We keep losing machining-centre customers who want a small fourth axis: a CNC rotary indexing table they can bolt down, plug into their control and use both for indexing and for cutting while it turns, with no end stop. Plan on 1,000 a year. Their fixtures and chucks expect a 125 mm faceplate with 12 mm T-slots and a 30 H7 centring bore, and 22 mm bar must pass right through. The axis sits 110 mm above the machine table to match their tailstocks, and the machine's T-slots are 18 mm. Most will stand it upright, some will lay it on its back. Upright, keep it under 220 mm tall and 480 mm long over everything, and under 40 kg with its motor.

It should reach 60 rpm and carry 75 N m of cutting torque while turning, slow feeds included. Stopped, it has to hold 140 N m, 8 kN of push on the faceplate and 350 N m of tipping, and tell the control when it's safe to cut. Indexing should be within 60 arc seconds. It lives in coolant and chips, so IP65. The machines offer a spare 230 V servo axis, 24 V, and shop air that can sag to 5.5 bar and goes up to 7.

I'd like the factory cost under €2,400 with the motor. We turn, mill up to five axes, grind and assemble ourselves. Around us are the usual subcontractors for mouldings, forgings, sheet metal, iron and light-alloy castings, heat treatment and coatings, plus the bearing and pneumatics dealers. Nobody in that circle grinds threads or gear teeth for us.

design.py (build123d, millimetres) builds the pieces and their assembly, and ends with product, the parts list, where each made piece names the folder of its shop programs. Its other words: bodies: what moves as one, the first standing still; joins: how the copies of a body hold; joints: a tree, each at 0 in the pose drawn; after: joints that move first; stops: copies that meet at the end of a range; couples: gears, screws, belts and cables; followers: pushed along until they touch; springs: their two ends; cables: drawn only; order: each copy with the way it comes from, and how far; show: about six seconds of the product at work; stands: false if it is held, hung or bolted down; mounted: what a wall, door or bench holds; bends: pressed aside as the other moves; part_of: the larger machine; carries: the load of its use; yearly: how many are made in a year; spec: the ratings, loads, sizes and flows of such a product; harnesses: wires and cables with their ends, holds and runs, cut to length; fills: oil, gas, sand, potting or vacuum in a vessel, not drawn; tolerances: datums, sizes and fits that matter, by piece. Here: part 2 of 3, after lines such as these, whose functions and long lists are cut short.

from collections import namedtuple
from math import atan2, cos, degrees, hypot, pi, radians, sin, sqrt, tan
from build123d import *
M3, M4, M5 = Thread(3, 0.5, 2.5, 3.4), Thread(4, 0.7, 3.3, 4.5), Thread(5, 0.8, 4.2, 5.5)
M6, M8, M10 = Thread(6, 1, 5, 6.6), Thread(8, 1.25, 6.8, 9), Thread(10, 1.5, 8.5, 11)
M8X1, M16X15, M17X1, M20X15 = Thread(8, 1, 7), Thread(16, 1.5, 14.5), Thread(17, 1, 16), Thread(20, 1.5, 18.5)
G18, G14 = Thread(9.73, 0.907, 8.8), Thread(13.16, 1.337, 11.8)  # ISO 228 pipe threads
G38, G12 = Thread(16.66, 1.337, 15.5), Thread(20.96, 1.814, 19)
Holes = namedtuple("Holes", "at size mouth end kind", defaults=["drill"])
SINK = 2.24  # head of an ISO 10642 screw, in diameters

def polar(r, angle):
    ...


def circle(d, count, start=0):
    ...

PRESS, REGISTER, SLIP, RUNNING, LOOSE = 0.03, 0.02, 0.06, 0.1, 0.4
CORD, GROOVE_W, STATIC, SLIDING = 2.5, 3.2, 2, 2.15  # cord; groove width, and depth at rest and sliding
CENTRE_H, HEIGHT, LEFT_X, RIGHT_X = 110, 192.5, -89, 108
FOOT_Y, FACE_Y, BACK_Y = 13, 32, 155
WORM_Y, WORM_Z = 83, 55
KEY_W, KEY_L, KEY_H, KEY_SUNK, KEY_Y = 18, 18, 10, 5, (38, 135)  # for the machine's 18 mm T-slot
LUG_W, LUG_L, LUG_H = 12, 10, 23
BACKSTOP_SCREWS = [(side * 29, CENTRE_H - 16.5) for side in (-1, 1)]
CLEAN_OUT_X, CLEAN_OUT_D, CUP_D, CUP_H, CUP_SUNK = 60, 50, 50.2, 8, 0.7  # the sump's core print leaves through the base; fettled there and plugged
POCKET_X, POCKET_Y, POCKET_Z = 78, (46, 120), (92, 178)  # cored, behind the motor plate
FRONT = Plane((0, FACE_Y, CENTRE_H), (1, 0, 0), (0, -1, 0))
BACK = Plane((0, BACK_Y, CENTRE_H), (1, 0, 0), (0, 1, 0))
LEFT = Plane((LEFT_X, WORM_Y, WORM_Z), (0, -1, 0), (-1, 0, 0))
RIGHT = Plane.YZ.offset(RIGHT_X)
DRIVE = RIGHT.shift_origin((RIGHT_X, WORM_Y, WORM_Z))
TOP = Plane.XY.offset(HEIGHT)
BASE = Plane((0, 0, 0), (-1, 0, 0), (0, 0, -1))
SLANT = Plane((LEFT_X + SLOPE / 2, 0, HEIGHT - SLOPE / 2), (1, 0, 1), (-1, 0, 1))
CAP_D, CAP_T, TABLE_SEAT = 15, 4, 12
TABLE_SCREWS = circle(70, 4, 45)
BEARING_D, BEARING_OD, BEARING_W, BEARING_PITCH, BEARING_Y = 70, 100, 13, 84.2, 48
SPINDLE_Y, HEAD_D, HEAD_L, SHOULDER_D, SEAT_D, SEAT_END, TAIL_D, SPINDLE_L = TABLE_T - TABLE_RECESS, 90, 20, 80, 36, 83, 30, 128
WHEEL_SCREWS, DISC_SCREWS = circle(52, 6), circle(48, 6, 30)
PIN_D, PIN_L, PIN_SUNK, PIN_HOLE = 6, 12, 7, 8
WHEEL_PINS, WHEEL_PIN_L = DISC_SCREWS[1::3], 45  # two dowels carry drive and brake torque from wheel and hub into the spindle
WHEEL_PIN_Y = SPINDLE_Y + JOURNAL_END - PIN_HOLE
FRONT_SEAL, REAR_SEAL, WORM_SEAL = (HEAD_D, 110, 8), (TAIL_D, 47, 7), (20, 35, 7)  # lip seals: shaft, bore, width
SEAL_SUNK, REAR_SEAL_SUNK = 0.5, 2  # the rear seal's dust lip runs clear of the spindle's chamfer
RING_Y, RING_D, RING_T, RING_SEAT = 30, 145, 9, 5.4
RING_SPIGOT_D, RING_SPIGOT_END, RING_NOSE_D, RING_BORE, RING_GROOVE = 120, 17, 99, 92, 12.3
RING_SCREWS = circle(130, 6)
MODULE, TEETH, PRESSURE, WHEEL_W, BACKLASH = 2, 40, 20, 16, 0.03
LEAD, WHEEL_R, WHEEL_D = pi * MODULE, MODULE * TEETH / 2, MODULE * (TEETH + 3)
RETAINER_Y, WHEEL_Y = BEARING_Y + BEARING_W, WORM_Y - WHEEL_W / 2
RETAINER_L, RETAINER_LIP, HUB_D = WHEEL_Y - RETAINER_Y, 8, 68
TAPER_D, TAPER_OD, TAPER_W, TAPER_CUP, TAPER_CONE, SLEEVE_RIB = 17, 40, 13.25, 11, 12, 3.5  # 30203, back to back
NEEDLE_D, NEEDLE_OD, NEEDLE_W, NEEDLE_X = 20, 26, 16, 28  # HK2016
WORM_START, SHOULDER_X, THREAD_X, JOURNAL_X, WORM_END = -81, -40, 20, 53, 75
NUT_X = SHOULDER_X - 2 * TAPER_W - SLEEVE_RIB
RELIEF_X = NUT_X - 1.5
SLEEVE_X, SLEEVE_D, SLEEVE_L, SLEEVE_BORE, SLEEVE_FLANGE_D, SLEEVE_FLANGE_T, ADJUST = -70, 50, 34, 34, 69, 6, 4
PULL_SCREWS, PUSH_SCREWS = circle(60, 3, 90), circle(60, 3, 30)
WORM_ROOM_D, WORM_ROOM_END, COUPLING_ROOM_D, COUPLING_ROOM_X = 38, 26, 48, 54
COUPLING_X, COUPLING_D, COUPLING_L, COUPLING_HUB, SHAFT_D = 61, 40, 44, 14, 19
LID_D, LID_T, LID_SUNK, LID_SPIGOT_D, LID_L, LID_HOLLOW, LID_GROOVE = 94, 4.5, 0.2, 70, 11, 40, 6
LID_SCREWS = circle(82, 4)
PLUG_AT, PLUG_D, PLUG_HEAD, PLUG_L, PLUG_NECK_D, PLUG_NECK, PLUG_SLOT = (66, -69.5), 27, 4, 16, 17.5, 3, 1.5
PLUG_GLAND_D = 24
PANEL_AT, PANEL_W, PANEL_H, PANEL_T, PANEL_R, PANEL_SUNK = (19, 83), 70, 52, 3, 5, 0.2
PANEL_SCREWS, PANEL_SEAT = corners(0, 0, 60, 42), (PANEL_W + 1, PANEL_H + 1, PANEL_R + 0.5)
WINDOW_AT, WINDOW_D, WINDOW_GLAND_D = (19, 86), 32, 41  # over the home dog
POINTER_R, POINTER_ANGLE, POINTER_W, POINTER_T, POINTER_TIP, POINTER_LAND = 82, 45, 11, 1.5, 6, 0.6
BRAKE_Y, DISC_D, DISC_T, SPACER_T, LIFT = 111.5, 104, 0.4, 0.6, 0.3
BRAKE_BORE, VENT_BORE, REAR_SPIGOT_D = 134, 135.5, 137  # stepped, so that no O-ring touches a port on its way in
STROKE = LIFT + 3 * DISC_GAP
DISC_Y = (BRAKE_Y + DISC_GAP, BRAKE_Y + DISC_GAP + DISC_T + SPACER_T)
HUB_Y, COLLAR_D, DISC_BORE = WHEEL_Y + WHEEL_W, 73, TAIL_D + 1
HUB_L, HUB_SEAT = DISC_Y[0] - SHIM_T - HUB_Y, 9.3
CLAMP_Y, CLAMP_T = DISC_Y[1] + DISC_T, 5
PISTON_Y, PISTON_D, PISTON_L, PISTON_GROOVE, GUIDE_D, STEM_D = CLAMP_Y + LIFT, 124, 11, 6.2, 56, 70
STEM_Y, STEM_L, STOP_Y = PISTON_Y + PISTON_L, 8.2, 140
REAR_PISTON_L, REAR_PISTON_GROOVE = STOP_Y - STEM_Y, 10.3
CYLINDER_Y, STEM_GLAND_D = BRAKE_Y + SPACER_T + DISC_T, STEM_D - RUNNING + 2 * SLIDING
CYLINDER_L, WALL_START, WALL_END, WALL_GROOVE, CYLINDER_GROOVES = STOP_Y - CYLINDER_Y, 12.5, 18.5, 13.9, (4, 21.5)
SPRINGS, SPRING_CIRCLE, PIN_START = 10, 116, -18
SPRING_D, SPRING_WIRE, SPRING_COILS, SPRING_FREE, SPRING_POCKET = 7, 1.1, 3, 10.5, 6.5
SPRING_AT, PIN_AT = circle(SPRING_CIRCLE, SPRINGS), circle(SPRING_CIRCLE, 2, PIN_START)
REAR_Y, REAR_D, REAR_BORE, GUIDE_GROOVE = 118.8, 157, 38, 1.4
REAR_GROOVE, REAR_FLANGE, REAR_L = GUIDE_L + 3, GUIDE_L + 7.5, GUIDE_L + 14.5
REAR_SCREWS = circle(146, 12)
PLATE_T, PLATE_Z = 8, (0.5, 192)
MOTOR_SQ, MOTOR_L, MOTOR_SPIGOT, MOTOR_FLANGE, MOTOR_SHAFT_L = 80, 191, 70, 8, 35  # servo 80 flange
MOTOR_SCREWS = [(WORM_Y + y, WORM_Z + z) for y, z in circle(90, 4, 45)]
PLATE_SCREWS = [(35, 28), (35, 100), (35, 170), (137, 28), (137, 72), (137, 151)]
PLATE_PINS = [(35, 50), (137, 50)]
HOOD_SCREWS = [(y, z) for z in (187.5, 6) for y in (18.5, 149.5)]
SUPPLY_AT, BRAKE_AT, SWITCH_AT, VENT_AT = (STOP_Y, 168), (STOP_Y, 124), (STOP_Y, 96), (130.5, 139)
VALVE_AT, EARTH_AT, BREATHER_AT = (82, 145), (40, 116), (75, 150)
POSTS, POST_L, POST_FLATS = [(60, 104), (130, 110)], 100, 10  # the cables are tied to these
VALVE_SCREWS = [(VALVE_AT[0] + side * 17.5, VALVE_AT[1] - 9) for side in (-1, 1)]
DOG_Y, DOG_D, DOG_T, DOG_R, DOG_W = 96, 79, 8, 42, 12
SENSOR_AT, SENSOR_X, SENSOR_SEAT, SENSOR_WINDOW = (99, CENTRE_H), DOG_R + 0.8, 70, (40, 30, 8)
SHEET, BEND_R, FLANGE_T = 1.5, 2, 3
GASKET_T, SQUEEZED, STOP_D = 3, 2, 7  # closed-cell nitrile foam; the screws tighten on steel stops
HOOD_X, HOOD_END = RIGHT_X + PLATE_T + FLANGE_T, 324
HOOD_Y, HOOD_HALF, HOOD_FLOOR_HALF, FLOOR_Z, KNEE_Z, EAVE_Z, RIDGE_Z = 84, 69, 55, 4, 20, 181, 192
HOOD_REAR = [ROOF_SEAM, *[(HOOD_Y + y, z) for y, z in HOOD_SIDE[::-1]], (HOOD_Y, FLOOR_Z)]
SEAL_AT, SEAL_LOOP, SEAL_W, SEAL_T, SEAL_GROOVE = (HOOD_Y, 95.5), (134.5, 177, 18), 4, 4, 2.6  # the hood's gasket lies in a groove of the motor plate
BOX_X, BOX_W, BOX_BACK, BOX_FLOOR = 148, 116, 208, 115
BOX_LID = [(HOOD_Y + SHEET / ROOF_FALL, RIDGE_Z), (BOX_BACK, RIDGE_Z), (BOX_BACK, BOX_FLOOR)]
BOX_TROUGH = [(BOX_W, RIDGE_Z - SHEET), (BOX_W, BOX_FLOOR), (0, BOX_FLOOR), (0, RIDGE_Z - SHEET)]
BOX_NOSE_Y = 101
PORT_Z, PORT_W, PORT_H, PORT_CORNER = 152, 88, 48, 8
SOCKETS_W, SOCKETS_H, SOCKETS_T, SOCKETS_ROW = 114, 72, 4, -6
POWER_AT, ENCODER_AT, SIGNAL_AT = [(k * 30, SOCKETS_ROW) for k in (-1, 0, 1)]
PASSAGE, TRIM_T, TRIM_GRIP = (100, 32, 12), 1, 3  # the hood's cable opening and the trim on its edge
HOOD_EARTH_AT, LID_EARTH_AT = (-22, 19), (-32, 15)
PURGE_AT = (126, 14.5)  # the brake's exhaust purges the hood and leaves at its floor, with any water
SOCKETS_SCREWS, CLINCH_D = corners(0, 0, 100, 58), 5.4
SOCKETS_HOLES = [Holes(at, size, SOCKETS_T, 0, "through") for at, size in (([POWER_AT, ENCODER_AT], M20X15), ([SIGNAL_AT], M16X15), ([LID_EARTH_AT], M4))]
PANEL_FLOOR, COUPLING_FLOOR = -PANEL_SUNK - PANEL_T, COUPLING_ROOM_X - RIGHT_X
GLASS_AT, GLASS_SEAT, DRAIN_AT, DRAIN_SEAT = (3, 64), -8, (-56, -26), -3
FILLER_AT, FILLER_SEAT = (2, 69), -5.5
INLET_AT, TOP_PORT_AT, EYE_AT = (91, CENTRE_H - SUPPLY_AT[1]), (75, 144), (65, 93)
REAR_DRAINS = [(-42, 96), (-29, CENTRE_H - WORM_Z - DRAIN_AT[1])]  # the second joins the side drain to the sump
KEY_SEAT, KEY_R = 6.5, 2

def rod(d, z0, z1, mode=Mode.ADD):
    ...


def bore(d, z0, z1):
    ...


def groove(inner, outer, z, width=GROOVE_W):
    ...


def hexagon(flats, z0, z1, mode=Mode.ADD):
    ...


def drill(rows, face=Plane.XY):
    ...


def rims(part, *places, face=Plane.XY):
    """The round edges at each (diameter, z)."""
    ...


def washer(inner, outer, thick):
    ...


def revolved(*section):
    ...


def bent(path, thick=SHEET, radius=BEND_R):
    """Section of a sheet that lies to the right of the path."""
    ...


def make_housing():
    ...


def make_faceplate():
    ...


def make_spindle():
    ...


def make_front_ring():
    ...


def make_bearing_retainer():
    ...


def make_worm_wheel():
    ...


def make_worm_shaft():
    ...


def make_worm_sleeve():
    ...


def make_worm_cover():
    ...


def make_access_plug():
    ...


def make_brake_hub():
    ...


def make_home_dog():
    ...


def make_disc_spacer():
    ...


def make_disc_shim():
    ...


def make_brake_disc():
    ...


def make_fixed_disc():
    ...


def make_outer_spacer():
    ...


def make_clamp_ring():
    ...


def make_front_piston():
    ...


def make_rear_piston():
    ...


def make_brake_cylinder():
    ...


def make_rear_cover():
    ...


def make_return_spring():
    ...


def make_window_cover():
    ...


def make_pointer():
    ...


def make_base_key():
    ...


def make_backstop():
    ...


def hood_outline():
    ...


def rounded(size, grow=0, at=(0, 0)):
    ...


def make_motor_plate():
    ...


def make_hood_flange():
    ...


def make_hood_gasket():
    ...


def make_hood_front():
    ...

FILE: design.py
def make_hood_rear():
    with BuildPart() as shell:
        extrude(bent(HOOD_REAR), HOOD_END - HOOD_X, dir=(0, 0, 1))
        with BuildSketch(Plane.YZ.offset(HOOD_Y + HOOD_HALF)):
            with Locations((PORT_Z - SOCKETS_ROW, BOX_X + BOX_W / 2 - HOOD_X)):
                RectangleRounded(*PASSAGE, rotation=90)
            with Locations((PORT_Z - HOOD_EARTH_AT[1], BOX_X + BOX_W / 2 + HOOD_EARTH_AT[0] - HOOD_X)):
                Circle(CLINCH_D / 2)
        extrude(amount=-SHEET, mode=Mode.SUBTRACT)
    return shell.part


def make_hood_end():
    with BuildPart() as end:
        extrude(hood_outline(), SHEET)
        drill([Holes([PURGE_AT], 10, 0, SHEET)])
    return end.part


def make_box_trough():
    with BuildPart() as trough:
        with BuildSketch(Plane.XZ.offset(SHEET - BOX_BACK)):
            add(bent(BOX_TROUGH))
        extrude(amount=BOX_BACK - SHEET - BOX_NOSE_Y, dir=(0, -1, 0))
        with BuildSketch(Plane.YZ):  # its sides are cut to the hood's roof and wall
            add(hood_outline())
        extrude(amount=BOX_W, mode=Mode.SUBTRACT)
        fillet(trough.edges().filter_by(Axis.X).group_by(Axis.Z)[-1].group_by(Axis.Y)[-1], BEND_R)
    return trough.part


def make_box_top():
    wall = Plane((BOX_BACK, PORT_Z, BOX_W / 2), (0, 0, 1), (1, 0, 0))
    with BuildPart() as lid:
        extrude(bent(BOX_LID), BOX_W, dir=(0, 0, 1))
        with BuildSketch(wall):
            RectangleRounded(PORT_W, PORT_H, PORT_CORNER)
        extrude(amount=-SHEET, mode=Mode.SUBTRACT)
        drill([Holes(SOCKETS_SCREWS, CLINCH_D, 0, -SHEET)], wall)
    return lid.part


def connector_sheet(thick, hole=M4.clear):
    with BuildPart() as sheet:
        with BuildSketch():
            RectangleRounded(SOCKETS_W, SOCKETS_H, 5)
        extrude(amount=thick)
        drill([Holes(SOCKETS_SCREWS, hole, 0, thick)])
    return sheet.part


def make_connector_plate():
    with BuildPart() as plate:
        add(connector_sheet(SOCKETS_T))
        drill(SOCKETS_HOLES)
    return plate.part


def make_connector_gasket():
    with BuildPart() as gasket:
        add(connector_sheet(GASKET_T, STOP_D))
        with BuildSketch():
            RectangleRounded(PORT_W, PORT_H, PORT_CORNER)
        extrude(amount=GASKET_T, mode=Mode.SUBTRACT)
    return gasket.part


# Bought parts
CAP_HEAD = {3: 5.5, 4: 7, 5: 8.5, 6: 10, 8: 13}
KEY_SIZE = {3: 2, 4: 2.5, 5: 3, 6: 4}
WASHER_T, EARTH_WASHER_T, SEAL_RING_T, NUT_T = 1.6, 0.9, 1.5, 10
FITTING_H, ELBOW_H, ELBOW_REACH, SENSOR_L, SWITCH_L, SOCKET_IN, POST_STUD = 19, 14, 21, 70, 44, 10, 7
VALVE_W, VALVE_H, VALVE_PORT, VALVE_COIL = 18, 27, 8, 47
MOTOR_OUTLETS, OUTLET_W, OUTLET_L, OUTLET_H = ((-15, 155), (15, 178)), 24, 20, 18  # beside the axis and behind the flange
CLAMP_SCREWS, CLAMP_SEAT = [(14.5, 5), (14.5, COUPLING_L - 5)], 4.5


def cap_screw(d, length):
    with BuildPart() as screw:
        rod(CAP_HEAD[d], 0, d)
        rod(d, 0, -length)
        chamfer(rims(screw, (CAP_HEAD[d], d), (d, -length)), d / 10)
        hexagon(round(1.6 * d) / 2, 0.45 * d, d, Mode.SUBTRACT)
    return screw.part


def sunk_screw(d, length):
    with BuildPart() as screw:
        add(revolved((0, 0), (SINK * d / 2, 0), (d / 2, (1 - SINK) * d / 2), (d / 2, -length), (0, -length)))
        hexagon(KEY_SIZE[d], -d / 2, 0, Mode.SUBTRACT)
    return screw.part


def button_screw(d, length):
    with BuildPart() as screw:
        rod(1.9 * d, 0, 0.55 * d)
        fillet(screw.edges().sort_by(Axis.Z)[-1], d / 2)
        rod(d, 0, -length)
        hexagon(KEY_SIZE[d], 0.2 * d, d, Mode.SUBTRACT)
    return screw.part


def socket_plug(d, length, key, collar=None):
    with BuildPart() as plug:
        rod(d, 0, -length)
        if collar:
            rod(collar, 0, 3)
        hexagon(key, -0.4 * length, 3, Mode.SUBTRACT)
    return plug.part


def pin(d, length):
    return Cylinder(d / 2, length, align=(Align.CENTER, Align.CENTER, Align.MIN))


def o_ring(outer, depth=STATIC):
    """As it lies in a gland of this outer diameter and radial depth."""
    return Torus((outer - depth) / 2, CORD / 2)


def lip_seal(shaft, outer, width):
    section = [(1, 0), (1, 1), (0.72, 1), (0.72, 0.28), (0.35, 0.28), (0.35, 0.95), (0.23, 0.95), (0, 0.75), (0, 0.7), (0.2, 0.32), (0, 0.16), (0, 0.11), (0.2, 0.16), (0.2, 0)]
    return revolved(*[(shaft / 2 + r * (outer - shaft) / 2, z * width) for r, z in section])


def roller_ring(d, side):
    """A ring of the crossed roller bearing; the rollers are one ridge on the inner ring."""
    r, middle = BEARING_PITCH / 2 + side * 0.05, BEARING_W / 2
    land = r + side * 0.2
    ring = revolved((d / 2, 0), (land, 0), (r, middle - 3.5), (r + 3.5, middle), (r, middle + 3.5), (land, BEARING_W), (d / 2, BEARING_W))
    return chamfer(rims(ring, (d, 0), (d, BEARING_W)), 0.6)


def taper_cup():
    return revolved((15.45, 0), (TAPER_OD / 2 - 0.6, 0), (TAPER_OD / 2, 0.6), (TAPER_OD / 2, TAPER_CUP), (18.02, TAPER_CUP))


def taper_cone():
    front = TAPER_W - TAPER_CONE
    return revolved((TAPER_D / 2, front), (12, front), (15.88, 2), (17.98, TAPER_CUP), (14, TAPER_CUP), (14, TAPER_W),
                    (TAPER_D / 2 + 0.6, TAPER_W), (TAPER_D / 2, TAPER_W - 0.6))


def needle_cup():
    with BuildPart() as cup:
        add(washer(NEEDLE_D + 0.8, NEEDLE_OD, NEEDLE_W))
        bore(NEEDLE_OD - 2, 1, NEEDLE_W - 1)
    return cup.part


def lock_nut():
    with BuildPart() as nut:
        add(washer(M17X1.d, 28, NUT_T))
        chamfer(rims(nut, (28, 0)), 2.5)
        with PolarLocations(14, 3):
            Box(4, 4, 3 * NUT_T, mode=Mode.SUBTRACT)
    return nut.part


def coupling():
    with BuildPart() as unit:
        add(washer(SHAFT_D, COUPLING_D, COUPLING_L))
        bore(24, COUPLING_HUB, COUPLING_L - COUPLING_HUB)
        for z in range(COUPLING_HUB + 1, COUPLING_L - COUPLING_HUB, 4):
            groove(28, COUPLING_D, z, 2)
        with Locations((0, 0, 0), (0, 0, COUPLING_L)):
            Box(1, COUPLING_D, 2 * COUPLING_HUB, align=(Align.CENTER, Align.MIN, Align.CENTER), mode=Mode.SUBTRACT)
        drill([Holes(CLAMP_SCREWS, 7.5, COUPLING_D, CLAMP_SEAT), Holes(CLAMP_SCREWS, M4.clear, CLAMP_SEAT, 0), Holes(CLAMP_SCREWS, M4.d, 0, -COUPLING_D)], Plane.YZ)
    return unit.part


def motor_body():
    with BuildPart() as motor:
        Box(MOTOR_SQ, MOTOR_SQ, MOTOR_L, align=(Align.CENTER, Align.CENTER, Align.MAX))
        chamfer(motor.edges().filter_by(Axis.Z), 5)
        rod(MOTOR_SPIGOT - REGISTER, 0, 3)
        with Locations(*circle(90, 4, 45)):
            bore(M6.clear, 0, -MOTOR_FLANGE)
            with Locations((0, 0, -MOTOR_FLANGE)):
                Box(17, 17, MOTOR_L, align=(Align.CENTER, Align.CENTER, Align.MAX), mode=Mode.SUBTRACT)
        with Locations(*[(-side, MOTOR_SQ / 2, -z) for side, z in MOTOR_OUTLETS]):
            Box(OUTLET_W, OUTLET_H, OUTLET_L, align=(Align.CENTER, Align.MIN, Align.CENTER))
        bore(SHAFT_D + RUNNING, 3, -90)
    return motor.part


def valve():
    with BuildPart() as unit:
        with Locations((-27, 0, 0)):
            Box(61, VALVE_H, VALVE_W, align=(Align.MIN, Align.CENTER, Align.MIN))
        with Locations((VALVE_COIL, 0, VALVE_W / 2)):
            Box(26, 26, VALVE_W - 0.4)
        drill([Holes([(VALVE_AT[0] - y, VALVE_AT[1] - z) for y, z in VALVE_SCREWS], M3.clear, 0, VALVE_W)])
        drill([Holes([(x, VALVE_W / 2)], G18.d, side * VALVE_H / 2, side * 5.5) for x, side in ((0, -1), (-VALVE_PORT, 1), (VALVE_PORT, 1))], Plane.XZ)
    return unit.part


def screw_in(thread, length, flats, body, height, *bores):
    """A fitting, socket or glass: thread, hexagon and round body; bores are (diameter, floor)."""
    with BuildPart() as unit:
        rod(thread.d, 0, -length)
        hexagon(flats, 0, 5)
        rod(body, 0, height)
        for d, floor in bores:
            bore(d, floor, height)
    return unit.part


def round_fitting(height, *bores):
    """A G1/8 body that passes the motor plate."""
    with BuildPart() as unit:
        rod(G18.d, 0, -6)
        rod(13, 0, height)
        for d, floor in bores:
            bore(d, floor, height)
    return unit.part


def hose_fitting():
    with BuildPart() as unit:
        add(round_fitting(FITTING_H, (6, 2)))
        hexagon(4, -6, 2, Mode.SUBTRACT)
    return unit.part


def pressure_switch():
    with BuildPart() as unit:
        add(round_fitting(SWITCH_L - 10))
        hexagon(14, 10, 20)
        rod(M8X1.d, 0, SWITCH_L)
    return unit.part


def cable_post():
    with BuildPart() as post:
        rod(M6.d, 0, -POST_STUD)
        hexagon(POST_FLATS, 0, POST_L)
    return post.part


def edge_trim():
    with BuildPart() as trim:
        extrude(rounded(PASSAGE, TRIM_GRIP), SHEET / 2 + TRIM_T, both=True)
        extrude(rounded(PASSAGE, TRIM_GRIP) - rounded(PASSAGE), SHEET / 2, both=True, mode=Mode.SUBTRACT)
        extrude(rounded(PASSAGE, -TRIM_T), SHEET / 2 + TRIM_T, both=True, mode=Mode.SUBTRACT)
    return trim.part


def elbow():
    with BuildPart() as unit:
        add(screw_in(G18, 6, 13, 12.8, 20.4))
        with Locations(Location((0, 0, ELBOW_H), (0, 90, 0))):
            rod(12, 0, ELBOW_REACH)
            bore(6, 0, ELBOW_REACH)
        bore(4.2, -6, ELBOW_H)
    return unit.part


def home_switch():
    with BuildPart() as switch:
        rod(M8X1.d, 0, SENSOR_L)
        groove(6.6, M8X1.d, SENSOR_L - 15, 5)
    return switch.part


def clinch_nut():
    return revolved((2, -0.9), (CLINCH_D / 2, -0.9), (CLINCH_D / 2, 0), (3.95, 0), (3.95, 2), (2, 2))


def thin_nut(size, flats):
    with BuildPart() as nut:
        hexagon(flats, 0, 4)
        bore(size.d, 0, 4)
    return nut.part


def cup_plug():
    with BuildPart() as cup:
        rod(CUP_D, 0, CUP_H)
        fillet(cup.edges().sort_by(Axis.Z)[-1], 2)
        offset(amount=-1.5, openings=cup.faces().sort_by(Axis.Z)[0])
    return cup.part


# Places
def on(face=Plane.XY, at=(0, 0), z=0):
    """On a face of the housing, which stands on its keys."""
    return Pos(0, 0, KEY_H - KEY_SUNK) * face.location * Pos(*at, z)


def on_spindle(y, at=(0, 0), back=True):
    """On the spindle's axis, or at a place beside it; z points to the back, or to the front."""
    return on(BACK, at, y - BACK_Y) * Rot(0 if back else 180, 0, 0)


def on_worm(x, at=(0, 0), right=True):
    return on(DRIVE, at, x - RIGHT_X) * Rot(0, 0 if right else 180, 0)


MOTOR_X = RIGHT_X + PLATE_T
PLATE, HOOD = RIGHT.offset(PLATE_T), Plane.YZ.offset(HOOD_X)
VALVE = Plane((MOTOR_X, *VALVE_AT), (0, -1, 0), (1, 0, 0))
SOCKETS = Plane((BOX_X + BOX_W / 2, BOX_BACK + SQUEEZED, PORT_Z), (1, 0, 0), (0, 1, 0))
POINTER = on(FRONT) * Rot(0, 0, POINTER_ANGLE) * Pos(POINTER_R, 0)
SPOOL = on() * Pos(MOTOR_X + VALVE_W / 2, *VALVE_AT)
PORT_A = SPOOL * Rot(180, 0, 0) * Pos(0, 0, VALVE_H / 2)
PORT_P, PORT_R = [SPOOL * Pos(0, y, VALVE_H / 2) for y in (VALVE_PORT, -VALVE_PORT)]
COUPLING = on_worm(COUPLING_X) * Rot(0, 0, 180)
TAPERS = [on_worm(SHOULDER_X - TAPER_W), on_worm(NUT_X + TAPER_W, right=False)]
HOOD_WALL, HOOD_TAIL = SOCKETS.offset(HOOD_Y + HOOD_HALF - BOX_BACK - SQUEEZED), Plane.YZ.offset(HOOD_END)
EARTHS = [on(PLATE, EARTH_AT), on(HOOD_WALL, HOOD_EARTH_AT), on(SOCKETS, LID_EARTH_AT) * Rot(180, 0, 0)]
MID = GROOVE_W / 2

if __name__ == "__main__":
    assembly = Compound(children=[
        on() * make_housing(),  # Housing-1
        on_spindle(0) * make_faceplate(),  # Faceplate-1
        *[on_spindle(TABLE_SEAT, p, False) * cap_screw(8, 25) for p in TABLE_SCREWS],  # Faceplate screw
        *[on_spindle(0, p) * pin(CAP_D + LOOSE, CAP_T) for p in TABLE_SCREWS],  # Hole cap
        on_spindle(SPINDLE_Y) * make_spindle(),  # Spindle-1
        on_spindle(BEARING_Y) * roller_ring(BEARING_D, -1),  # Main bearing inner ring-1
        on_spindle(BEARING_Y) * roller_ring(BEARING_OD, 1),  # Main bearing outer ring-1
        on_spindle(RETAINER_Y) * make_bearing_retainer(),  # Bearing retainer-1
        on_spindle(WHEEL_Y) * make_worm_wheel(),  # Worm wheel-1
        on_spindle(HUB_Y) * make_brake_hub(),  # Brake hub-1
        *[on_spindle(HUB_Y + HUB_SEAT, p) * cap_screw(6, 50) for p in WHEEL_SCREWS],  # Wheel screw
        *[on_spindle(WHEEL_PIN_Y, p) * pin(PIN_D, WHEEL_PIN_L) for p in WHEEL_PINS],  # Wheel pin
        on_spindle(DOG_Y) * make_home_dog(),  # Home dog-1
        on_spindle(DOG_Y + DOG_T / 2, (-HUB_D / 2 - 6, 0)) * Rot(0, -90, 0) * socket_plug(4, 6, 2),  # Dog screw-1
        on_spindle(RING_Y) * make_front_ring(),  # Front ring-1
        on_spindle(RING_Y + SEAL_SUNK) * lip_seal(*FRONT_SEAL),  # Front seal-1
        on_spindle(RING_Y + RING_GROOVE + MID) * o_ring(RING_SPIGOT_D),  # Front O-ring-1
        *[on_spindle(RING_Y + RING_SEAT, p, False) * cap_screw(5, 12) for p in RING_SCREWS],  # Ring screw
        POINTER * make_pointer(),  # Pointer-1
        POINTER * Pos(0, 0, POINTER_T) * button_screw(5, 8),  # Pointer screw-1
        on_worm(0) * Rot(0, 0, 90) * make_worm_shaft(),  # Worm shaft-1
        on_worm(SLEEVE_X) * make_worm_sleeve(),  # Worm sleeve-1
        *[place * taper_cup() for place in TAPERS],  # Worm bearing outer ring
        *[place * taper_cone() for place in TAPERS],  # Worm bearing inner ring
        on_worm(NUT_X, right=False) * lock_nut(),  # Lock nut-1
        *[on_worm(SLEEVE_X, p, False) * cap_screw(5, 20) for p in PULL_SCREWS],  # Pull screw
        *[on_worm(SLEEVE_X - 2, p, False) * socket_plug(5, 12, 2.5) for p in PUSH_SCREWS],  # Push screw
        on_worm(NEEDLE_X) * needle_cup(),  # Needle bearing cup-1
        on_worm(NEEDLE_X + 1.1) * washer(NEEDLE_D, NEEDLE_OD - 2 - SLIP, NEEDLE_W - 2.2),  # Needle bearing needles-1
        on_worm(COUPLING_ROOM_X - SEAL_SUNK, right=False) * lip_seal(*WORM_SEAL),  # Worm seal-1
        on_worm(LEFT_X + LID_SUNK) * make_worm_cover(),  # Worm cover-1
        on_worm(LEFT_X + LID_SUNK + LID_GROOVE + MID) * o_ring(LID_SPIGOT_D),  # Worm cover O-ring-1
        *[on(LEFT, p, -LID_SUNK) * sunk_screw(4, 12) for p in LID_SCREWS],  # Worm cover screw
        COUPLING * coupling(),  # Coupling-1
        *[COUPLING * Plane.YZ.location * Pos(*p, CLAMP_SEAT) * cap_screw(4, 12) for p in CLAMP_SCREWS],  # Coupling screw
        on(FRONT, PLUG_AT) * Rot(0, 0, 16) * Rot(180, 0, 0) * make_access_plug(),  # Access plug-1
        on(FRONT, PLUG_AT, -PLUG_HEAD - STATIC / 2) * o_ring(PLUG_GLAND_D, CORD),  # Plug O-ring-1
        on_spindle(HUB_Y + HUB_L) * make_disc_shim(),  # Disc shim-1
        on_spindle(DISC_Y[0] + DISC_T) * make_disc_spacer(),  # Disc spacer-1
        *[on_spindle(y) * make_brake_disc() for y in DISC_Y],  # Brake disc
        on_spindle(CLAMP_Y) * make_clamp_ring(),  # Clamp ring-1
        *[on_spindle(CLAMP_Y + CLAMP_T, p) * sunk_screw(6, 16) for p in DISC_SCREWS],  # Disc screw
        on_spindle(BRAKE_Y) * make_outer_spacer(),  # Outer spacer-1
        on_spindle(BRAKE_Y + SPACER_T) * make_fixed_disc(),  # Fixed disc-1
        *[on_spindle(BRAKE_Y - PIN_SUNK, p) * pin(PIN_D, PIN_L) for p in PIN_AT],  # Dowel pin
        *[on_spindle(BRAKE_Y - SPRING_POCKET, p) * make_return_spring() for p in SPRING_AT],  # Return spring
        on_spindle(PISTON_Y) * make_front_piston(),  # Front piston-1
        on_spindle(STEM_Y) * make_rear_piston(),  # Rear piston-1
        *[on_spindle(y + MID) * o_ring(PISTON_D, SLIDING) for y in (PISTON_Y + PISTON_GROOVE, STEM_Y + REAR_PISTON_GROOVE)],  # Piston O-ring
        on_spindle(CYLINDER_Y) * make_brake_cylinder(),  # Brake cylinder-1
        on_spindle(CYLINDER_Y + WALL_GROOVE + MID) * o_ring(STEM_GLAND_D, SLIDING),  # Stem O-ring-1
        on_spindle(CYLINDER_Y + CYLINDER_GROOVES[0] + MID) * o_ring(BRAKE_BORE),  # Cylinder O-ring-1
        on_spindle(CYLINDER_Y + CYLINDER_GROOVES[1] + MID) * o_ring(VENT_BORE),  # Step O-ring-1
        on_spindle(REAR_Y) * make_rear_cover(),  # Rear cover-1
        on_spindle(REAR_Y + REAR_GROOVE + MID) * o_ring(REAR_SPIGOT_D),  # Rear cover O-ring-1
        on_spindle(REAR_Y + GUIDE_GROOVE + MID) * o_ring(GUIDE_D, SLIDING),  # Guide O-ring-1
        on_spindle(REAR_Y + REAR_L - REAR_SEAL_SUNK, back=False) * lip_seal(*REAR_SEAL),  # Rear seal-1
        *[on_spindle(REAR_Y + REAR_L, p) * sunk_screw(4, 16) for p in REAR_SCREWS],  # Rear cover screw
        on(LEFT, GLASS_AT, GLASS_SEAT) * screw_in(G12, 9, 24, 22, 7, (15, -9), (18, 3)),  # Sight glass-1
        on(LEFT, GLASS_AT, GLASS_SEAT + 3) * pin(18, 3),  # Sight glass pane-1
        on(SLANT, FILLER_AT, FILLER_SEAT) * washer(17, 21, SEAL_RING_T),  # Filler sealing ring-1
        on(SLANT, FILLER_AT, FILLER_SEAT + SEAL_RING_T) * socket_plug(G38.d, 12, 8, 22),  # Filler plug-1
        *[place * socket_plug(G18.d, 8, 5) for place in (on(LEFT, DRAIN_AT, DRAIN_SEAT + 1), *[on(BACK, p, -1) for p in REAR_DRAINS])],  # Drain plug
        on(at=(CLEAN_OUT_X, WORM_Y), z=CUP_SUNK) * cup_plug(),  # Core plug-1
        on(RIGHT, BREATHER_AT, POCKET_X - RIGHT_X) * screw_in(G18, 6, 13, 11, 12, (4, -6)),  # Breather-1
        on(TOP, TOP_PORT_AT, -1) * socket_plug(G14.d, 10, 7),  # Air port plug-1
        on(BACK, INLET_AT) * screw_in(G14, 7, 16, 13.8, 21, (6, -7), (8, 2.5)),  # Air inlet fitting-1
        on(TOP, PANEL_AT, PANEL_FLOOR) * make_window_cover(),  # Window cover-1
        on(TOP, WINDOW_AT, PANEL_FLOOR - STATIC / 2) * o_ring(WINDOW_GLAND_D, CORD),  # Window O-ring-1
        *[on(TOP, PANEL_AT, -PANEL_SUNK) * Pos(*p) * sunk_screw(3, 8) for p in PANEL_SCREWS],  # Window screw
        *[on(BASE, (0, y), KEY_H - KEY_SUNK) * make_base_key() for y in KEY_Y],  # Base key
        *[on(BASE, (0, y), KEY_H - KEY_SUNK - KEY_SEAT) * cap_screw(6, 12) for y in KEY_Y],  # Key screw
        on(at=(0, BACK_Y)) * make_backstop(),  # Backstop-1
        *[on(BACK, p, LUG_L) * cap_screw(6, 20) for p in BACKSTOP_SCREWS],  # Backstop screw
        on(RIGHT) * make_motor_plate(),  # Motor plate-1
        *[on(RIGHT, p, -PIN_SUNK) * pin(PIN_D, PIN_L) for p in PLATE_PINS],  # Dowel pin
        *[on(PLATE, p) * cap_screw(6, 20) for p in PLATE_SCREWS],  # Plate screw
        on_worm(MOTOR_X, right=False) * motor_body(),  # Servo motor-1
        on_worm(MOTOR_X - MOTOR_SHAFT_L) * pin(SHAFT_D, 120),  # Servo motor shaft-1
        *[on(PLATE, p, MOTOR_FLANGE) * washer(6.1, 11.8, WASHER_T) for p in MOTOR_SCREWS],  # Motor washer
        *[on(PLATE, p, MOTOR_FLANGE + WASHER_T) * cap_screw(6, 16) for p in MOTOR_SCREWS],  # Motor screw
        *[place * washer(4.1, 7.6, EARTH_WASHER_T) for place in EARTHS],  # Earth washer
        *[place * Pos(0, 0, EARTH_WASHER_T) * cap_screw(4, 8) for place in EARTHS],  # Earth screw
        on(VALVE) * valve(),  # Solenoid valve-1
        *[on(PLATE, p, VALVE_W) * cap_screw(3, 25) for p in VALVE_SCREWS],  # Valve screw
        *[port * elbow() for port in (PORT_P, PORT_A)],  # Elbow fitting
        PORT_R * screw_in(G18, 6, 12, 10, 14, (5, -6)),  # Silencer-1
        *[on(RIGHT, p) * hose_fitting() for p in (SUPPLY_AT, BRAKE_AT)],  # Hose fitting
        on(RIGHT, SWITCH_AT) * pressure_switch(),  # Pressure switch-1
        on(RIGHT, SENSOR_AT, SENSOR_X - RIGHT_X) * home_switch(),  # Home sensor-1
        on(RIGHT, SENSOR_AT, SENSOR_SEAT - RIGHT_X) * washer(8.7, 14, 1),  # Sensor seal-1
        on(RIGHT, SENSOR_AT, SENSOR_SEAT + 1 - RIGHT_X) * thin_nut(M8X1, 13),  # Sensor nut-1
        *[on(PLATE, p) * cable_post() for p in POSTS],  # Cable post
        on(PLATE, z=-(SEAL_GROOVE + SEAL_T) / 2) * make_hood_gasket(),  # Hood gasket-1
        on(PLATE) * make_hood_flange(),  # Hood flange-1
        on(HOOD) * make_hood_front(),  # Hood front-1
        on(HOOD) * make_hood_rear(),  # Hood rear-1
        on(HOOD_TAIL) * make_hood_end(),  # Hood end-1
        on(HOOD_WALL, ENCODER_AT, -SHEET / 2) * edge_trim(),  # Edge trim-1
        on(at=(BOX_X, 0)) * make_box_trough(),  # Box trough-1
        on(HOOD, z=BOX_X - HOOD_X) * make_box_top(),  # Box top-1
        *[on(HOOD, p) * button_screw(4, 10) for p in HOOD_SCREWS],  # Hood screw
        *[on(SOCKETS, p, -SQUEEZED - SHEET) * Rot(180, 0, 0) * clinch_nut() for p in SOCKETS_SCREWS],  # Clinch nut
        EARTHS[1] * Pos(0, 0, -SHEET) * Rot(180, 0, 0) * clinch_nut(),  # Clinch nut-5
        on(SOCKETS, z=-(SQUEEZED + GASKET_T) / 2) * make_connector_gasket(),  # Connector gasket-1
        *[on(SOCKETS, p, -SQUEEZED) * washer(4.3, STOP_D, SQUEEZED) for p in SOCKETS_SCREWS],  # Gasket stop
        on(SOCKETS) * make_connector_plate(),  # Connector plate-1
        *[on(SOCKETS, p, SOCKETS_T) * button_screw(4, 10) for p in SOCKETS_SCREWS],  # Connector screw
        on(SOCKETS, SIGNAL_AT, SOCKETS_T) * screw_in(M16X15, SOCKET_IN, 18, 12, 16, (8.2, 6)),  # Signal socket-1
        on(SOCKETS, POWER_AT, SOCKETS_T) * screw_in(M20X15, SOCKET_IN, 22, 17, 22, (14, 10)),  # Power socket-1
        on(SOCKETS, ENCODER_AT, SOCKETS_T) * screw_in(M20X15, SOCKET_IN, 22, 17, 22, (14, 10)),  # Encoder socket-1
        on(HOOD_TAIL, PURGE_AT, SHEET) * screw_in(G18, 7, 13, 10, 10),  # Purge valve-1
        on(HOOD_TAIL, PURGE_AT) * Rot(180, 0, 0) * thin_nut(G18, 13),  # Purge nut-1
    ])


def made(name, material, finish, **more):
    return {name: {"folder": name.lower().replace(" ", "_"), "material": material, "finish": finish, **more}}


def bought(names, sold_as, finish=None, material=None, grams=None, *threads):
    entry = {"bought": sold_as, "finish": finish, "material": material, "grams": grams, "threads": list(threads)}
    return {name: {key: value for key, value in entry.items() if value} for name in names.split("|")}


def thread(size, start, end, male=True):
    start, end = [p if isinstance(p, tuple) else (0, 0, p) for p in (start, end)]
    return {"male": male, "d": size.d, "pitch": size.pitch, "from": start, "to": end}


def copies(name, last, first=1):
    return [f"{name}-{k}" for k in range(first, last + 1)]


def put(way, travel, *items, **more):
    """One step for each item: a piece's first copy, a group, or a list of copies."""
    return [{"put": item if isinstance(item, list) else [item if item[0] == "@" else item + "-1"], "from": way, "travel": travel, **more} for item in items]


def group(name, first, *steps):
    return [{"group": name, "steps": [{"put": [first + "-1"]}, *sum(steps, [])]}]


def end(copy, by, place, out):
    return {"on": copy, "by": by, "at": place.position, "out": out}


def hose(name, k, port, fitting, length):
    ends = {"valve": end(f"Elbow fitting-{k}", "fitting", port * Pos(ELBOW_REACH, 0, ELBOW_H), X), "housing": end(f"Hose fitting-{k}", "fitting", on(RIGHT, fitting, FITTING_H), X)}
    return {"name": name, "after": "Valve screw-1", "ends": ends, "runs": [["valve", length, "housing"]],
            "cables": [{"kind": "PU hose 6x4", "d": 6, "from": "valve", "to": "housing"}]}


def socket(copy, plug, at):
    return {**end(copy, plug, on(SOCKETS, at, SOCKETS_T - SOCKET_IN), MINUS_Y), "keyed": "coded inserts"}


def motor_lead(k):
    side, reach = MOTOR_OUTLETS[k]
    return end("Servo motor-1", "lead", on_worm(MOTOR_X + reach - OUTLET_L / 2, (side, (MOTOR_SQ + OUTLET_H) / 2)), MINUS_X)


def earth(k, out, axis):
    return {**end(f"Earth screw-{k + 1}", "ring M4", EARTHS[k], out), "row": axis}


def tie(k, reach, flat, bundle):
    """On the flat of a cable post that faces this angle."""
    return {"tie": f"Cable post-{k + 1}", "at": (on(PLATE, POSTS[k], reach) * Pos(*polar((POST_FLATS + bundle) / 2, flat))).position, "along": X}


def fit(d, z, size, face=Plane.XY, at=(0, 0), **more):
    return {"at": face.from_local_coords((*at, z)), "d": d, "size": size, **more}


def level(d, z, band, face=Plane.XY):
    """The plane face just within this diameter."""
    return {"at": face.from_local_coords((*polar(d / 2 - 1.5, 15), z)), "place": band}


def stacked(*faces):
    """Turned faces (diameter, z) that set the brake's lift or the gap under a clamping flange."""
    return [level(d, z, 0.025) for d, z in faces]


def gland(d, z, size="h9"):
    """The floor of an O-ring's groove."""
    return fit(d, z + MID, size)


def dowelled(places, z, face=Plane.XY):
    return [fit(PIN_D, z, "H7", face, at, position=0.04) for at in places]


def drawing(*features, **more):
    return {"general": "ISO 2768-mK", "features": list(features), **more}


def cable(kind, d, start, pins, first_pin, *cores):
    return {"kind": kind, "d": d, "from": start, "to": "socket",
            "cores": [[net, pins[k], str(k + first_pin), colour, amps] for k, (net, colour, amps) in enumerate(cores)]}


X, Y, Z, MINUS_X, MINUS_Y, MINUS_Z = (1, 0, 0), (0, 1, 0), (0, 0, 1), (-1, 0, 0), (0, -1, 0), (0, 0, -1)
C45, ALLOY, S235, DC01, SPRING, NBR = "steel C45", "alloy steel 42CrMo4", "mild steel S235", "steel DC01", "spring steel", "rubber NBR"
BLACK, BLUED, BRIGHT, GROUND, STAINLESS, RUBBER = "black paint", "blackened steel", "steel", "ground steel", "stainless steel", "black rubber"
MAIN_BEARING = "crossed roller bearing 70 x 100 x 13, split outer ring, 27.7 kN"
WORM_BEARING = "taper roller bearing 30203, 17 x 40 x 13.25"
SERVO = "AC servo motor 80 flange, 230 V, 1.2 kW, 4 N m, 3000 rpm, plain shaft, with encoder and leads"
GLASS = "oil sight glass G1/2 with seal"
HOOD_PIECES = ["Hood flange", "Hood front", "Hood rear", "Hood end", "Box trough", "Box top"]

product = {
    "name": "CNC rotary indexing table 125",
    "yearly": 1000,
    "pieces": {
        **made("Housing", "cast iron GJL-300", "#c6c7c9 paint"),
        **made("Faceplate", ALLOY, GROUND), **made("Spindle", ALLOY, GROUND), **made("Front ring", ALLOY, BRIGHT),
        **made("Bearing retainer", C45, BRIGHT), **made("Worm wheel", "bronze CuSn12", "bronze"),
        **made("Worm shaft", "nitriding steel 31CrMoV9", GROUND, threads=[thread(M17X1, WORM_START, RELIEF_X)]),
        **made("Worm sleeve", ALLOY, GROUND), **made("Worm cover", C45, BLUED),
        **made("Access plug", C45, BLUED, threads=[thread(M20X15, PLUG_L, PLUG_HEAD + PLUG_NECK)]),
        **made("Brake hub", C45, BRIGHT), **made("Clamp ring", C45, BRIGHT), **made("Home dog", S235, BRIGHT),
        **made("Brake disc", SPRING, BRIGHT, flexible=True), **made("Fixed disc", SPRING, BRIGHT, flexible=True),
        **made("Disc shim", C45, GROUND), **made("Disc spacer", SPRING, BRIGHT), **made("Outer spacer", SPRING, BRIGHT), **made("Return spring", SPRING, BRIGHT),
        **made("Front piston", C45, BLUED), **made("Rear piston", C45, BLUED), **made("Brake cylinder", C45, BLUED), **made("Rear cover", C45, BLUED),
        **made("Window cover", "aluminium 5052-H32", "aluminium"), **made("Pointer", "stainless steel 304", STAINLESS),
        **made("Base key", C45, BLUED), **made("Backstop", C45, BLUED), **made("Motor plate", S235, BLACK), **made("Connector plate", S235, BLACK),
        **{name: made(name, DC01, BLACK)[name] for name in HOOD_PIECES},
        **made("Hood gasket", "foam", RUBBER), **made("Connector gasket", "foam", RUBBER),  # closed-cell nitrile, drawn unsqueezed
        # Rollers and needles are drawn as unbroken rings
        **bought("Main bearing inner ring|Main bearing outer ring", MAIN_BEARING, GROUND, "bearing steel 100Cr6", 175),
        **bought("Worm bearing inner ring|Worm bearing outer ring", WORM_BEARING, GROUND, "bearing steel 100Cr6", 38),
        **bought("Needle bearing cup|Needle bearing needles", "needle roller bearing HK2016", BRIGHT, "bearing steel 100Cr6", 10),
        **bought("Lock nut", "precision lock nut M17 x 1, 28 x 10, radial screws", BLUED, ALLOY, 29, thread(M17X1, 0, NUT_T, False)),
        **bought("Coupling", "bellows coupling 10 N m, 40 x 44, bore 19", "aluminium", "aluminium hubs, stainless steel bellows", 94,
                 *[thread(M4, (-0.5, *p), (-10, *p), False) for p in CLAMP_SCREWS]),
        **bought("Servo motor", SERVO, BLACK, "aluminium and steel", 3800), **bought("Servo motor shaft", SERVO, BRIGHT, C45, 310),
        **bought("Front seal", "rotary shaft seal 90 x 110 x 8, type AS, nbr", RUBBER, NBR, 55),
        **bought("Rear seal", "rotary shaft seal 30 x 47 x 7, type AS, nbr", RUBBER, NBR, 16),
        **bought("Worm seal", "rotary shaft seal 20 x 35 x 7, type AS, nbr", RUBBER, NBR, 10),
        **{f"{name} O-ring": {"bought": f"ORING {d}x{CORD}", "material": NBR} for name, d in (
            ("Front", 115), ("Worm cover", 65), ("Plug", 19), ("Window", 36), ("Piston", 119), ("Stem", 70), ("Guide", 51),
            ("Cylinder", 128), ("Step", 130), ("Rear cover", 132))},
        **bought("Sight glass", GLASS, "nickel", "brass", 30, thread(G12, 0, -9)), **bought("Sight glass pane", GLASS, "clear", "glass", 2),
        **bought("Filler plug", "screw plug DIN908 G3/8, steel, hexagon socket 8", "zinc steel", S235, 26, thread(G38, 0, -12)),
        **bought("Filler sealing ring", "sealing ring DIN7603 17 x 21 x 1.5, aluminium", "aluminium", "aluminium", 0.5),
        # Drain plugs, air port plug, home sensor and the tip of the connector plate's earth screw get sealant; the plugs' 1:16 taper is drawn parallel
        **bought("Drain plug", "taper screw plug DIN906 R1/8, steel, hexagon socket 5", "zinc steel", S235, 4, thread(G18, 0, -8)),
        **bought("Air port plug", "taper screw plug DIN906 R1/4, steel, hexagon socket 7", "zinc steel", S235, 8, thread(G14, 0, -10)),
        **bought("Core plug", "cup core plug 50 x 8, steel, set with sealant", "zinc steel", DC01, 33),
        **bought("Breather", "gearbox breather G1/8 with oil-separating filter", "nickel", "brass", 9, thread(G18, 0, -6)),
        **bought("Air inlet fitting", "straight push-in fitting G1/4 for 8 mm air tube", "nickel", "brass", 20, thread(G14, 0, -7)),
        **bought("Hose fitting", "straight push-in fitting G1/8 for 6 mm air tube, round, hexagon socket 4", "nickel", "brass", 14, thread(G18, 0, -6)),
        **bought("Elbow fitting", "swivel push-in elbow G1/8 for 6 mm air tube", "nickel", "brass", 14, thread(G18, 0, -6)),
        **bought("Silencer", "sintered exhaust silencer G1/8", "bronze", "sintered bronze", 8, thread(G18, 0, -6)),
        **bought("Solenoid valve", "pneumatic solenoid valve 3/2, G1/8, 24 V DC 3 W, closed at rest, plug M8", "aluminium", "aluminium", 100,
                 *[thread(G18, (x, side * VALVE_H / 2, VALVE_W / 2), (x, side * 5.5, VALVE_W / 2), False) for x, side in ((0, 1), (-VALVE_PORT, -1), (VALVE_PORT, -1))]),
        **bought("Pressure switch", "miniature pressure switch G1/8, 24 V, two PNP outputs: over 5 bar and under 0.3 bar, plug M8", "nickel", "brass", 30, thread(G18, 0, -6)),
        **bought("Home sensor", "inductive proximity sensor M8 x 1, range 1.5 mm, PNP 24 V, plug M8", "nickel", "brass", 12, thread(M8X1, SENSOR_L - 15, 0)),
        **bought("Sensor seal", "bonded seal M8, 8.7 x 14 x 1, nitrile, 400 bar", "zinc steel", "steel and nitrile", 1),
        **bought("Signal socket", "panel feed-through M12 A, 12 pins, thread M16, 30 V 1.5 A, IP67", "nickel", "brass", 20, thread(M16X15, 0, -SOCKET_IN)),
        **bought("Power socket", "screened panel feed-through M17 power, 3 pins and earth bonded to the shell, thread M20, 630 V 14 A, IP67", "nickel", "brass", 55, thread(M20X15, 0, -SOCKET_IN)),
        **bought("Encoder socket", "screened panel feed-through M17 signal, 8 pins, thread M20, IP67", "nickel", "brass", 55, thread(M20X15, 0, -SOCKET_IN)),
        **bought("Gasket stop", "spacer ring 4.3 x 7 x 2", STAINLESS, "stainless steel 304", 0.4),
        **bought("Purge valve", "non-return exhaust and drain valve G1/8 with seal, opens at 0.02 bar", "nickel", "brass", 10, thread(G18, 0, -7)),
        **bought("Purge nut", "lock nut G1/8, 13 across flats", "nickel", "brass", 3, thread(G18, 0, 4, False)),
        **bought("Cable post", "hexagon standoff M6 x 100, male, steel", "zinc steel", "free-cutting steel 11SMnPb30", 66, thread(M6, 0, -POST_STUD)),
        **bought("Edge trim", "grommet edging for 1.5 mm sheet, nbr, cut to length", RUBBER, NBR, 3),
        **bought("Hole cap", "counterbore plug for M8, 15.4 x 4, nbr", RUBBER, NBR, 1),

        # Wheel, disc, dog, push, pointer and connector screws get thread lock
        **bought("Faceplate screw", "ISO4762 M8x25, class 12.9"), **bought("Wheel screw", "ISO4762 M6x50, class 12.9"),
        **bought("Dog screw", "ISO4026 M4x6"), **bought("Coupling screw", "ISO4762 M4x12"),
        **bought("Ring screw", "ISO4762 M5x12, class 12.9", BRIGHT), **bought("Pointer screw", "ISO7380 M5x8", STAINLESS),
        **bought("Pull screw", "ISO4762 M5x20"), **bought("Push screw", "ISO4026 M5x12"), **bought("Worm cover screw", "ISO10642 M4x12", STAINLESS),
        **bought("Disc screw", "ISO10642 M6x16, class 10.9"), **bought("Rear cover screw", "ISO10642 M4x16"), **bought("Window screw", "ISO10642 M3x8", STAINLESS),
        **bought("Key screw", "ISO4762 M6x12"), **bought("Plate screw|Backstop screw", "ISO4762 M6x20"), **bought("Motor screw", "ISO4762 M6x16"),
        # The split washers are drawn closed and pressed flat
        **bought("Motor washer", "spring lock washer M6, DIN 127 B, 6.1 x 11.8 x 1.6", "zinc steel", SPRING, 0.8),
        **bought("Earth washer", "spring lock washer M4, DIN 127 B, 4.1 x 7.6 x 0.9", "zinc steel", SPRING, 0.2), **bought("Earth screw", "ISO4762 M4x8", STAINLESS),
        **bought("Valve screw", "ISO4762 M3x25"), **bought("Hood screw|Connector screw", "ISO7380 M4x10", "black zinc flake"),
        **bought("Sensor nut", "ISO4035 M8x1"), **bought("Clinch nut", "CLINCH M4"), **bought("Dowel pin", "ISO2338 6x12"),
        **bought("Wheel pin", "hardened dowel pin 6 m6 x 45, steel, ISO 8734", GROUND, "bearing steel 100Cr6", 10),
    },
    "bodies": {
        "housing": ["Housing-1"],
        "table": ["Spindle-1", "Faceplate-1", "Main bearing inner ring-1", "Bearing retainer-1", "Worm wheel-1", "Brake hub-1", "Home dog-1", "Dog screw-1",
                  "Clamp ring-1", *copies("Faceplate screw", 4), *copies("Hole cap", 4), *copies("Wheel screw", 6), *copies("Wheel pin", 2),
                  "Disc shim-1", "Disc spacer-1", *copies("Brake disc", 2), *copies("Disc screw", 6)],
        "worm": ["Worm shaft-1", *copies("Worm bearing inner ring", 2), "Lock nut-1", "Needle bearing needles-1", "Coupling-1", *copies("Coupling screw", 2), "Servo motor shaft-1"],
        "front piston": ["Front piston-1", "Piston O-ring-1"],
        "rear piston": ["Rear piston-1", "Piston O-ring-2"],
    },
    "joins": [
        *[[cap, "Faceplate-1", "press"] for cap in copies("Hole cap", 4)],
        *[[part, "Housing-1", "press"] for part in ["Needle bearing cup-1", "Worm seal-1", "Core plug-1", *copies("Dowel pin", 4)]],  # pins m6 in H7, with retaining compound
        *[[dowel, "Spindle-1", "press"] for dowel in copies("Wheel pin", 2)],
        *[[ring, "Worm sleeve-1", "press"] for ring in copies("Worm bearing outer ring", 2)],
        *[[nut, "Box top-1", "press"] for nut in copies("Clinch nut", 4)], ["Clinch nut-5", "Hood rear-1", "press"],
        ["Front seal-1", "Front ring-1", "press"], ["Rear seal-1", "Rear cover-1", "press"],
        ["Coupling-1", "Worm shaft-1", "clamp"], ["Coupling-1", "Servo motor shaft-1", "clamp"],
        *[[shell, other, "weld"] for shell in ("Hood front-1", "Hood rear-1") for other in ("Hood flange-1", "Hood end-1", "Box trough-1")],  # TIG seams
        ["Hood front-1", "Hood rear-1", "weld"], ["Box top-1", "Box trough-1", "weld"], ["Box top-1", "Hood front-1", "weld"],
    ],
    "joints": [
        {"name": "worm", "type": "hinge", "on": "housing", "moves": "worm", "at": on_worm(0).position, "axis": X},
        {"name": "table", "type": "hinge", "on": "housing", "moves": "table", "at": on_spindle(BEARING_Y).position, "axis": Y},
        # At 5.5 bar the pistons give 9.8 kN; less springs and flexing, four faces with friction 0.1 hold about 160 N m.
        # CLAMPED comes at 5 bar (140 N m), RELEASED under 0.3 bar, when the springs have lifted the pistons.
        {"name": "brake", "type": "slide", "on": "housing", "moves": "front piston", "at": on_spindle(PISTON_Y).position, "axis": MINUS_Y, "range": [0, STROKE]},
        {"name": "booster", "type": "slide", "on": "housing", "moves": "rear piston", "at": on_spindle(STEM_Y).position, "axis": MINUS_Y, "range": [0, STROKE]},
    ],
    # The stroke really ends when all three discs have flexed and lie solid on the housing
    "stops": [{"joint": "brake", "at": STROKE, "between": ["Front piston-1", "Brake disc-2"]}, {"joint": "booster", "at": 0, "between": ["Rear piston-1", "Rear cover-1"]}],
    "couples": [{"follows": "table", "drive": "worm", "ratio": 1 / TEETH, "between": ["Worm wheel-1", "Worm shaft-1"]}],
    "followers": [{"joint": "booster", "between": ["Rear piston-1", "Front piston-1"], "toward": 1}],  # air, not a spring, keeps it on the front piston
    "bends": [["Brake disc-2", "Front piston-1"]],  # this disc in turn bends the fixed disc and the first
    "springs": [{"copy": copy, "from": ["housing", on_spindle(BRAKE_Y - SPRING_POCKET, p).position], "to": ["front piston", on_spindle(PISTON_Y, p).position]}
                for copy, p in zip(copies("Return spring", SPRINGS), SPRING_AT)],
    "order": [
        {"put": ["Housing-1"]},
        *put(MINUS_Z, 20, "Core plug"), *put(X, 90, ["Needle bearing cup-1", "Needle bearing needles-1"], "Worm seal"), *put(Y, 60, copies("Dowel pin", 2)),
        *group("spindle", "Spindle", put(Y, 120, ["Main bearing inner ring-1", "Main bearing outer ring-1"], copies("Wheel pin", 2), "Bearing retainer",
                                         "Worm wheel", "Brake hub", copies("Wheel screw", 6), "Home dog"), put(MINUS_X, 15, "Dog screw")),
        *group("front ring", "Front ring", put(MINUS_Y, 20, "Front seal"), put(Y, 15, "Front O-ring")),
        *put(MINUS_Y, 160, "@spindle", "@front ring", copies("Ring screw", 6)),  # the seal's lip goes on over a fitting sleeve
        *group("worm", "Worm sleeve", put(X, 30, ["Worm bearing outer ring-1", "Worm bearing inner ring-1"]), put(X, 60, "Worm shaft"),
               put(MINUS_X, 40, ["Worm bearing outer ring-2", "Worm bearing inner ring-2"], "Lock nut", copies("Push screw", 3))),
        *put(MINUS_X, 170, "@worm", lead=LEAD, at=on_worm(0).position),
        *group("worm cover", "Worm cover", put(X, 15, "Worm cover O-ring")),
        *put(MINUS_X, 50, copies("Pull screw", 3), "@worm cover", copies("Worm cover screw", 4), ["Sight glass-1", "Sight glass pane-1"], "Drain plug"),
        *put(Y, 60, "Disc shim", "Brake disc", "Disc spacer", "Outer spacer", "Fixed disc", ["Brake disc-2"], "Clamp ring",
             copies("Disc screw", 6), copies("Return spring", SPRINGS)),
        *group("front piston", "Front piston", put(Y, 15, "Piston O-ring")),
        *group("cylinder", "Brake cylinder", put(MINUS_Y, 20, "Stem O-ring", "Cylinder O-ring"), put(Y, 15, "Step O-ring")),
        *group("rear piston", "Rear piston", put(Y, 15, ["Piston O-ring-2"])),
        *group("rear cover", "Rear cover", put(MINUS_Y, 35, "Guide O-ring", "Rear cover O-ring"), put(Y, 15, "Rear seal")),
        *put(Y, 60, "@front piston", "@cylinder", "@rear piston", "@rear cover", copies("Rear cover screw", 12), copies("Drain plug", 3, 2), "Air inlet fitting"),
        *put(MINUS_Y, 50, "Faceplate", copies("Faceplate screw", 4), copies("Hole cap", 4), "Pointer", "Pointer screw"),
        *put(X, 80, "Breather", copies("Dowel pin", 4, 3), "Motor plate", copies("Plate screw", 6)),  # the plate is bedded on flange sealant
        *put(X, 80, "Home sensor", "Sensor seal", "Sensor nut", copies("Hose fitting", 2), "Pressure switch"),
        {"group": "motor", "steps": [{"put": ["Servo motor-1", "Servo motor shaft-1"]}, *put(MINUS_X, 40, "Coupling"), *put(MINUS_Y, 25, ["Coupling screw-2"])]},
        *group("valve", "Solenoid valve", put(Z, 20, "Silencer", "Elbow fitting"), put(MINUS_Z, 20, ["Elbow fitting-2"])),
        *put(X, 130, "@valve", copies("Valve screw", 2), copies("Cable post", 2), "@motor", copies("Motor washer", 4), copies("Motor screw", 4), "Earth washer", "Earth screw"),
        *put(MINUS_Y, 60, "Coupling screw", "Plug O-ring", "Access plug"),
        *group("box top", "Box top", put(MINUS_Y, 15, copies("Clinch nut", 4))),
        *group("hood rear", "Hood rear", put(MINUS_Y, 15, ["Clinch nut-5"])),
        *group("hood", "Hood front", put(Y, 30, "@hood rear"), put(MINUS_X, 20, "Hood flange"), put(X, 20, "Hood end"), put(Y, 130, "Box trough", "@box top"),
               put(X, 20, "Purge valve"), [{"put": ["Purge nut-1"], "path": [(-20, 0, 0), (0, 0, 20), (-200, 0, 0)]}, {"put": ["Edge trim-1"], "path": [(0, -20, 0), (-220, 0, 0)]}]),
        *put(X, 220, "Hood gasket", "@hood"), *put(X, 220, copies("Hood screw", 4, 3)), {"put": copies("Hood screw", 2), "path": [(12, 0, 0), (0, 0, 30)]},
        *put(Y, 80, ["Earth washer-2"], ["Earth screw-2"]),
        *group("sockets", "Connector plate", put(Y, 30, "Power socket", "Encoder socket", "Signal socket"), put(MINUS_Y, 20, ["Earth washer-3"], ["Earth screw-3"])),
        *put(Y, 30, "Connector gasket", copies("Gasket stop", 4), "@sockets", copies("Connector screw", 4)),
        *put(Z, 30, "Window O-ring", "Window cover", copies("Window screw", 4), "Air port plug"),
        *put(SLANT.z_dir, 30, "Filler sealing ring", "Filler plug"),
        *put(MINUS_Z, 30, copies("Base key", 2), copies("Key screw", 2)),
        *put(Y, 40, "Backstop", copies("Backstop screw", 2)),  # comes off when the table lies on its back
    ],
